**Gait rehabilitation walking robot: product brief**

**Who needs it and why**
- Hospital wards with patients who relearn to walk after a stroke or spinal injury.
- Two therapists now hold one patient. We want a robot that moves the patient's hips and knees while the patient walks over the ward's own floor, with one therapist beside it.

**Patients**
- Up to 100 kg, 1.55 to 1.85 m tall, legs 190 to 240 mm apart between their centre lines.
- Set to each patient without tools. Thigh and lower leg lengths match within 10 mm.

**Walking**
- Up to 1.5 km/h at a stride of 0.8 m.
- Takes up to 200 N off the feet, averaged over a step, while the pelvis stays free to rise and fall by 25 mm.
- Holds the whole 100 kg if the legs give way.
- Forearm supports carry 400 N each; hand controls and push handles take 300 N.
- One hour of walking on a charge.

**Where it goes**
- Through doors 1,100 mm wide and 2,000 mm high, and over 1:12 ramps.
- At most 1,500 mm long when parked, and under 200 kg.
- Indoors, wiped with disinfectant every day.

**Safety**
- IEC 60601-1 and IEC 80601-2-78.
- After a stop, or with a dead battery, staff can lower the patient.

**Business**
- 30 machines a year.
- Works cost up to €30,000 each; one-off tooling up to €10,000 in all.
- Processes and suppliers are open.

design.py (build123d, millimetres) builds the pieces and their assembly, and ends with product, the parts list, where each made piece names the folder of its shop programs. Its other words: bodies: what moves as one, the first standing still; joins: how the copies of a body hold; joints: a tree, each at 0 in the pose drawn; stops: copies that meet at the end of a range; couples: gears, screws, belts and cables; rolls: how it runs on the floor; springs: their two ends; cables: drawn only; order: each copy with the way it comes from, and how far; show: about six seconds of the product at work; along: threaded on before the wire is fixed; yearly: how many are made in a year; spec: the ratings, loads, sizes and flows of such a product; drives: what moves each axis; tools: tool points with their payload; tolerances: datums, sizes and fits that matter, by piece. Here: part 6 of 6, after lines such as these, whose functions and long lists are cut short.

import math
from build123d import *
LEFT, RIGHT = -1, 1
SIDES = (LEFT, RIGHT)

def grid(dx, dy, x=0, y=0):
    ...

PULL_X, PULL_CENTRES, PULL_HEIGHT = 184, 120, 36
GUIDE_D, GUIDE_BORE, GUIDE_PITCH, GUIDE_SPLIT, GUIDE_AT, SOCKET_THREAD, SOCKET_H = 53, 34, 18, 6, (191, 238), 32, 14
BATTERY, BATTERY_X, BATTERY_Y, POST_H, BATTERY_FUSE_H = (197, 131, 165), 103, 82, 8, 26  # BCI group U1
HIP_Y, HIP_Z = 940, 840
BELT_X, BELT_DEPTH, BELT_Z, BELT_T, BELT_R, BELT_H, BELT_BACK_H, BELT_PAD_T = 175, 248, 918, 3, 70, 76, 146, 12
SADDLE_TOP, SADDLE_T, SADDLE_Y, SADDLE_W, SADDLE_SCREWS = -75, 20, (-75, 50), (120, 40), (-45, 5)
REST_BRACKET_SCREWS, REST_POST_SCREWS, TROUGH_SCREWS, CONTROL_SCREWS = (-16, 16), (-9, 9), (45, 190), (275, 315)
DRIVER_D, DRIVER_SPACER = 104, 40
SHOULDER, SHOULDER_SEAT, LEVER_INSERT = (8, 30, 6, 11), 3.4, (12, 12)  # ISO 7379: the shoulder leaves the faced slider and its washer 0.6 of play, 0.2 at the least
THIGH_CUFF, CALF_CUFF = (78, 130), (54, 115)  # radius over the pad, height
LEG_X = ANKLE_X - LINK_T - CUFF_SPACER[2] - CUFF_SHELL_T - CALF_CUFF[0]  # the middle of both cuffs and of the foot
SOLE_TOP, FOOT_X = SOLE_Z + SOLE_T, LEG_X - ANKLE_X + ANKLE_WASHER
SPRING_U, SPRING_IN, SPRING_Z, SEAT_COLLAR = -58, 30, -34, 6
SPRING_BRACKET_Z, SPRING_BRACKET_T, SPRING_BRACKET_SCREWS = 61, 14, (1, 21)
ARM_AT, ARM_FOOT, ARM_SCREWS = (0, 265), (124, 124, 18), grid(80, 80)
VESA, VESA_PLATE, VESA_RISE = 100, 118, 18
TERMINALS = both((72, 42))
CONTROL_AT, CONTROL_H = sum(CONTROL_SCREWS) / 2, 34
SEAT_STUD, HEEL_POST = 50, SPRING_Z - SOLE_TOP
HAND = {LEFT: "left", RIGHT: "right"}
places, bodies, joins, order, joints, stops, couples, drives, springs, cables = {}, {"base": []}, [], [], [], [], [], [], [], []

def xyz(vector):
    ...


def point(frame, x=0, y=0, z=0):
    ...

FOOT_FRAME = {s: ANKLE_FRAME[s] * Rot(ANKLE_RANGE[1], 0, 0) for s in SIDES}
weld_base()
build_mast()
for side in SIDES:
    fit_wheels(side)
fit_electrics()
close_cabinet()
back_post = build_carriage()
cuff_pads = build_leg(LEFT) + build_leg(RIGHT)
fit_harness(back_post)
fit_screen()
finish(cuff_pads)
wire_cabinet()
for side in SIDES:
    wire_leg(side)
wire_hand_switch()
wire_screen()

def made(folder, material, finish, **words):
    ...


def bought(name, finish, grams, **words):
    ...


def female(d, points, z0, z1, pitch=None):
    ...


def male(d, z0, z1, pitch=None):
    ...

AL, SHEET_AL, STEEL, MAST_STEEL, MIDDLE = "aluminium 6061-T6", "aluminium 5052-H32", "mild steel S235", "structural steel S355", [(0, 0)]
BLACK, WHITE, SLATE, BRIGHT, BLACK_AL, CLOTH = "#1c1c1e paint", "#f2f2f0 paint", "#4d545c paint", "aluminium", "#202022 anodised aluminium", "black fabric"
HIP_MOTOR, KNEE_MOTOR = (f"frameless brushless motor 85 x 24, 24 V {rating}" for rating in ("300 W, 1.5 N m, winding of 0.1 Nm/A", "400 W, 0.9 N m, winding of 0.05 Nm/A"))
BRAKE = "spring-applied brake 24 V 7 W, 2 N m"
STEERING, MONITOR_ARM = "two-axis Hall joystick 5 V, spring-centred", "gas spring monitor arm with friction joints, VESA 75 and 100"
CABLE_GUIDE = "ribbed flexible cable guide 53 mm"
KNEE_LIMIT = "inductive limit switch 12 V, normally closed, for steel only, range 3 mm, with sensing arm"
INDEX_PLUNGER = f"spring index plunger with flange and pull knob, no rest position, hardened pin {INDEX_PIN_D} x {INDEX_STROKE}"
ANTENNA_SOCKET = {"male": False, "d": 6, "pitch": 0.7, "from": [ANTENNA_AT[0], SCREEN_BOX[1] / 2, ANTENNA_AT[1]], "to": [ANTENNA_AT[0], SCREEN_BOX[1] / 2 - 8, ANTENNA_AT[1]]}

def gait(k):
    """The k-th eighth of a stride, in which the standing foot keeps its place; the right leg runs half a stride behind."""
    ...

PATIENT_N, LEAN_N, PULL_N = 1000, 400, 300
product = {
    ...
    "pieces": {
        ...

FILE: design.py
        "Shaft seal": bought("radial shaft seal 15 x 26 x 7", "black rubber", 4, material="rubber NBR"),
        "Bearing outer ring": {"bought": "BEARING 6002"},
        "Bearing inner ring": {"bought": "BEARING 6002"},
        "Rotor shaft": made("rotor_shaft", "steel C45", "steel"),
        "Shaft key": bought("parallel key DIN 6885 A 5 x 5 x 12", "steel", 2, material="steel"),
        "Shaft washer": bought("shaft end washer 4.3 x 18 x 2", "zinc steel", 4, material="steel"),
        "Shaft screw, thread lock": {"bought": "ISO4762 M4x10"},
        "Reducer screw": {"bought": "ISO4762 M5x30"},
        "Hip motor rotor": bought(HIP_MOTOR, "steel", 200, material="steel"),
        "Knee motor rotor": bought(KNEE_MOTOR, "steel", 200, material="steel"),
        "Wave washer": bought("bearing preload wave spring 26.8 x 31.6, free height 3", "steel", 1, material="spring steel"),
        "Motor housing": made("motor_housing", AL, BRIGHT),
        "Hip motor stator": bought(HIP_MOTOR, "copper", 480, material="steel"),
        "Knee motor stator": bought(KNEE_MOTOR, "copper", 480, material="steel"),
        "Housing screw": {"bought": "ISO4762 M4x16"},
        "Brake": bought(BRAKE, "blackened steel", 330, material="steel"),
        "Brake disc": bought(BRAKE, "steel", 40, material="steel"),
        "Brake screw": {"bought": "ISO4762 M3x35"},
        "Encoder magnet": {"bought": "MAGNET 6x2.5"},
        "Driver spacer": bought("hexagon spacer M3 x 40, male and female", "brass", 8, material="brass", threads=male(3, 0, -6) + female(3, MIDDLE, DRIVER_SPACER, DRIVER_SPACER - 7)),
        "Driver board": made("driver_board", "FR4", "green"),
        "Encoder read head": bought("read head of absolute magnetic ring encoder 5 V, 17 bit", "black plastic", 12, material="PA6"),
        "Read head screw": {"bought": "ISO4762 M3x16"},
        "Stop block": made("stop_block", AL, BLACK_AL),
        "Stop screw": {"bought": "ISO4762 M8x25"},
        "Stop buffer": bought("self-adhesive polyurethane buffer 14 x 15 x 3, 90 Shore A", "dark grey rubber", 1, material="TPU"),
        "Hip shroud": made("hip_shroud", "PA12", SLATE),
        "Knee shroud": made("knee_shroud", "PA12", SLATE),
        "Hip cover left": made("hip_cover_left", "PA12", WHITE),
        "Hip cover right": made("hip_cover_right", "PA12", WHITE),
        "Grommet": bought("split rubber grommet 16 x 20 for a 3 mm wall", "black rubber", 1, material="rubber"),
        "Knee cover": made("knee_cover", "PA12", WHITE),
        "Cover insert": {"bought": "INSERT M4x8"},
        "Cover screw": {"bought": "ISO4762 M4x45"},
        "Leg link": made("leg_link", AL, BLACK_AL),
        "Encoder ring": bought("magnetic ring of absolute encoder 88 x 100", "blackened steel", 45, material="steel"),
        "Cuff spacer": made("cuff_spacer", AL, BLACK_AL),
        "Knee pad": made("knee_pad", "foam", CLOTH),
        "Thigh shell": made("thigh_shell", SHEET_AL, BLACK),
        "Calf shell": made("calf_shell", SHEET_AL, BLACK),
        "Cuff screw": {"bought": "ISO10642 M5x40"},
        "Link screw, thread lock": {"bought": "ISO4762 M8x20"},
        "Joint guard": made("joint_guard", "PA12", BLACK),
        "Guard screw": {"bought": "ISO10642 M4x12", "finish": "blackened steel"},
        "Cable clip": bought("P-clip for 6.5 mm cable, M4", "black plastic", 1, material="PA6"),
        "Clip screw, thread lock": {"bought": "ISO7380 M4x8", "finish": "blackened steel"},
        "Knee limit switch": bought(KNEE_LIMIT, "#b0ac9c paint", 50, material="zinc"),
        "Sensing arm": bought(KNEE_LIMIT, "stainless steel", 30, material="steel"),
        "Knee switch screw": {"bought": "ISO4762 M4x30", "finish": "stainless steel"},
        "Thigh slider left": made("thigh_slider_left", AL, BLACK_AL),
        "Thigh slider right": made("thigh_slider_right", AL, BLACK_AL),
        "Knee dog, thread lock": {"bought": "ISO4762 M6x8", "finish": "blackened steel"},
        "Slider washer": bought("ISO 7093 washer 8.4 x 24 x 2", "zinc steel", 6, material="steel"),
        "Slider screw": bought("shoulder screw ISO 7379 8 x 30, M6", "blackened steel", 19, material="steel", threads=male(SHOULDER[2], -SHOULDER[1], -SHOULDER[1] - SHOULDER[3])),
        "Link lever": bought("adjustable clamp lever M8 x 40", "chrome", 90, material="zinc", threads=male(8, 0, -40)),
        "Index plunger": bought(INDEX_PLUNGER, "blackened steel", 50, material="steel"),
        "Index pin": bought(INDEX_PLUNGER, "blackened steel", 20, material="steel"),
        "Plunger screw, thread lock": {"bought": "ISO4762 M4x12", "finish": "blackened steel"},
        "Shank slider left": made("shank_slider_left", AL, BLACK_AL),
        "Shank slider right": made("shank_slider_right", AL, BLACK_AL),
        "Ankle bush": bought("PTFE-lined wrapped bronze bush 25 x 28 x 12", "bronze", 12, material="bronze"),
        "Ankle stop pin": bought("hardened dowel pin ISO 8734 12 m6 x 22", "steel", 19, material="steel"),
        "Spring bracket": made("spring_bracket", AL, BLACK_AL, threads=female(8, [(SPRING_IN, SPRING_U)], 0, SPRING_BRACKET_T)),
        "Spring bracket screw": {"bought": "ISO4762 M6x25"},
        "Spring seat": made("spring_seat", "free-cutting steel 11SMnPb30", "zinc steel", threads=male(8, SEAT_COLLAR + 3, SEAT_STUD)),
        "Seat nut": bought("high knurled nut M8, 30 x 18", "zinc steel", 43, material="steel", threads=female(8, MIDDLE, 0, 18)),
        "Ankle washer": bought("PTFE-lined bronze thrust washer 26 x 44 x 1.5", "bronze", 11, material="bronze"),
        "Footboard left": made("footboard_left", SHEET_AL, "dark grey paint"),
        "Footboard right": made("footboard_right", SHEET_AL, "dark grey paint"),
        "Ankle pin": made("ankle_pin", "stainless steel 303", "stainless steel"),
        "Ankle screw washer": {"bought": "ISO7089 M10"},
        "Ankle screw, thread lock": {"bought": "ISO7380 M10x20"},
        "Heel post": made("heel_post", AL, BRIGHT),
        "Heel post screw": {"bought": "ISO10642 M6x20"},
        "Ankle spring": made("ankle_spring", "spring steel", "#c9bf9c paint"),
        "Heel cup": made("heel_cup", "PA12", BLACK),
        "Heel cup screw": {"bought": "ISO10642 M4x16"},
        "Tread": made("tread", "rubber", "black rubber"),
        "Foot strap": made("foot_strap", "fabric", CLOTH),
        "Foot fastener": bought("sew-on hook and loop tape 38 x 100, 12 N/cm2 in shear", CLOTH, 3, material="fabric"),
        "Ankle sensor": bought("magnetic angle sensor 5 V", "black plastic", 12, material="PA6"),
        "Sensor screw": {"bought": "ISO4762 M3x12"},
        "Rest bracket": made("rest_bracket", AL, BLACK_AL),
        "Rest slide left": made("rest_slide_left", AL, BLACK_AL),
        "Rest slide right": made("rest_slide_right", AL, BLACK_AL),
        "Rest lever": bought("adjustable clamp lever M8 x 25", BLACK, 85, material="zinc", threads=male(8, 0, -25)),
        "Rest post": made("rest_post", AL, BLACK_AL),
        "Rest post screw": {"bought": "ISO10642 M6x25"},
        "Rest plate": made("rest_plate", AL, BLACK_AL),
        "Rest plate screw": {"bought": "ISO10642 M6x25"},
        "Rest bracket screw": {"bought": "ISO4762 M6x20", "finish": "blackened steel"},
        "Forearm trough": bought("moulded foam forearm trough with M6 inserts", "black plastic", 380, material="foam", threads=female(6, [(0, y) for y in TROUGH_SCREWS], 0, 11)),
        "Trough screw": {"bought": "ISO7380 M6x20", "finish": "blackened steel"},
        "Steering control": bought(STEERING, "black plastic", 180, material="ABS", threads=female(6, [(0, y - CONTROL_AT) for y in CONTROL_SCREWS], 0, 11)),
        "Steering knob": bought(STEERING, "black plastic", 25, material="ABS"),
        "Cable guide left": bought(CABLE_GUIDE, "black plastic", 340, material="TPU", tube=GUIDE_D),
        "Cable guide right": bought(CABLE_GUIDE, "black plastic", 340, material="TPU", tube=GUIDE_D),
        "Column cap": made("column_cap", SHEET_AL, BRIGHT),
        "Arm foot": bought(MONITOR_ARM, WHITE, 350, material="aluminium", threads=female(6, ARM_SCREWS, 0, 9)),
        "Lower arm": bought(MONITOR_ARM, WHITE, 450, material="aluminium"),
        "Arm knuckle": bought(MONITOR_ARM, "aluminium", 150, material="aluminium"),
        "Upper arm": bought(MONITOR_ARM, WHITE, 700, material="aluminium"),
        "Arm head": bought(MONITOR_ARM, WHITE, 400, material="aluminium"),
        "Arm screw": {"bought": "ISO4762 M6x12"},
        "Cap screw": {"bought": "ISO7380 M5x16", "finish": "stainless steel"},
        "Panel computer": bought("10 inch touch panel computer 12 V 25 W, VESA 100", BLACK, 1600, material="aluminium", threads=female(4, grid(VESA, VESA), 0, 8) + [ANTENNA_SOCKET]),
        "Screen screw, thread lock": {"bought": "ISO7380 M4x8", "finish": "stainless steel"},
        "Antenna": bought("2.4 GHz rod antenna, RP-SMA", "black plastic", 25, material="ABS", threads=male(6, 0, -6, 0.7)),
        "Thigh strap": made("thigh_strap", "fabric", CLOTH),
        "Thigh fastener": bought("sew-on hook and loop tape 50 x 175, 12 N/cm2 in shear", CLOTH, 7, material="fabric"),
        "Thigh pad": made("thigh_pad", "foam", CLOTH),
        "Calf strap": made("calf_strap", "fabric", CLOTH),
        "Calf fastener": bought("sew-on hook and loop tape 50 x 125, 12 N/cm2 in shear", CLOTH, 5, material="fabric"),
        "Calf pad": made("calf_pad", "foam", CLOTH),
        "Back slider": made("back_slider", AL, BLACK_AL),
        "Back lever": bought("adjustable clamp lever M8 x 30", BLACK, 85, material="zinc", threads=male(8, 0, -30)),
        "Saddle": bought("moulded foam saddle on a steel pan with M5 inserts, 150 kg", "black plastic", 260, material="foam", threads=female(5, [(0, y) for y in SADDLE_SCREWS], 0, 11)),
        "Saddle screw, thread lock": {"bought": "ISO10642 M5x30"},
        "Back plate": made("back_plate", AL, BLACK_AL),
        "Back plate screw": {"bought": "ISO10642 M8x30"},
        "Waist belt": made("waist_belt", "fabric", CLOTH),
        "Belt band": made("belt_band", "fabric", CLOTH),
        "Belt buckle": bought("quick-release belt buckle with two locking adjusters for 50 mm webbing, 10 kN", BLACK_AL, 170, material="aluminium"),
        "Belt pad": made("belt_pad", "foam", CLOTH),
        "Belt plate": made("belt_plate", STEEL, "zinc steel"),
        "Belt screw, thread lock": {"bought": "ISO7380 M5x20", "finish": "blackened steel"},
        "Battery": bought("sealed lead-acid battery 12 V 35 Ah", "black plastic", 11000, material="ABS", threads=female(6, TERMINALS, BATTERY[2] + POST_H, BATTERY[2] - 2)),
        "Battery fuse": bought("terminal fuse 100 A with insulating cap, M6", "red plastic", 40, material="PA6", threads=male(6, 0, -8)),
        "Battery strap": made("battery_strap", "steel DC01", BLACK),
        "Battery pad": made("battery_pad", "rubber", "black rubber"),
        "Battery knob": bought("star knob 40, M8 through", "black plastic", 25, material="PA6", threads=female(8, MIDDLE, 0, 25)),
        "Hatch": made("hatch", SHEET_AL, "#c4c2ba aluminium"),
        "Hatch pull": bought("bow handle, 120 centres, M5", BRIGHT, 65, material="aluminium", threads=female(5, [(0, s * PULL_CENTRES / 2) for s in SIDES], 0, 12)),
        "Pull screw": {"bought": "ISO4762 M5x12"},
        "Hatch screw": {"bought": "ISO7380 M4x10", "finish": "stainless steel"},
        "Front wall": made("front_wall", SHEET_AL, WHITE),
        "Charge socket": bought("19 mm charging socket 29 V 8 A with drive inhibit contact", "zinc steel", 25, material="brass", threads=male(19, 0, -18, 1)),
    },
    "bodies": bodies,
    "joins": joins,
    "joints": joints,
    "stops": stops,
    "couples": couples,
    "drives": drives,
    "springs": springs,
    "cables": cables,
    "rolls": {"along": [0, 1, 0], "wheels": [[f"{HAND[s]} {name}", f"{tyre_name}-{k + 1}"] for name, tyre_name in (("wheel", "Tyre"), ("castor", "Castor tyre")) for k, s in enumerate(SIDES)]},
    "tools": [{"on": "Saddle-1", "at": [0, HIP_Y, HIP_Z + SADDLE_TOP], "payload_kg": 68}]
    + [{"on": name, "at": xyz(point(places[piece][k], x=radius)), "payload_kg": kg} for piece, radius, kg in (("Thigh shell", THIGH_CUFF[0], 10), ("Calf shell", CALF_CUFF[0], 6)) for k, name in enumerate((f"{piece}-1", f"{piece}-2"))],
    "tolerances": {"together": [["Hip plate", "Hip beam"]]},
    "order": order,
    "show": [{**gait(0), "seconds": 0.8, "steady": False}, *[gait(k) for k in range(1, 17)]],
    "spec": {
        "grams": 185000, "volts": 24, "watts": 350, "run_hours": 1,
        "loads": [{"on": "Saddle-1", "newtons": PATIENT_N, "way": [0, 0, -1], "at": [0, HIP_Y, HIP_Z + SADDLE_TOP]},
                  {"on": "Back plate-1", "newtons": PATIENT_N, "way": [0, 0, -1], "at": [0, HIP_Y, BELT_Z]}, {"on": "Forearm trough-1", "newtons": LEAN_N, "way": [0, 0, -1]},
                  {"on": "Steering control-1", "newtons": PULL_N, "way": [0, 0, -1]}, {"on": "Handle-1", "newtons": PULL_N, "way": [0, -1, 0]},
                  {"on": "Footboard right-1", "newtons": PATIENT_N, "way": [0, 0, -1], "at": xyz(point(FOOT_FRAME[RIGHT], LEG_X, 0, SOLE_TOP))}],
    },
}
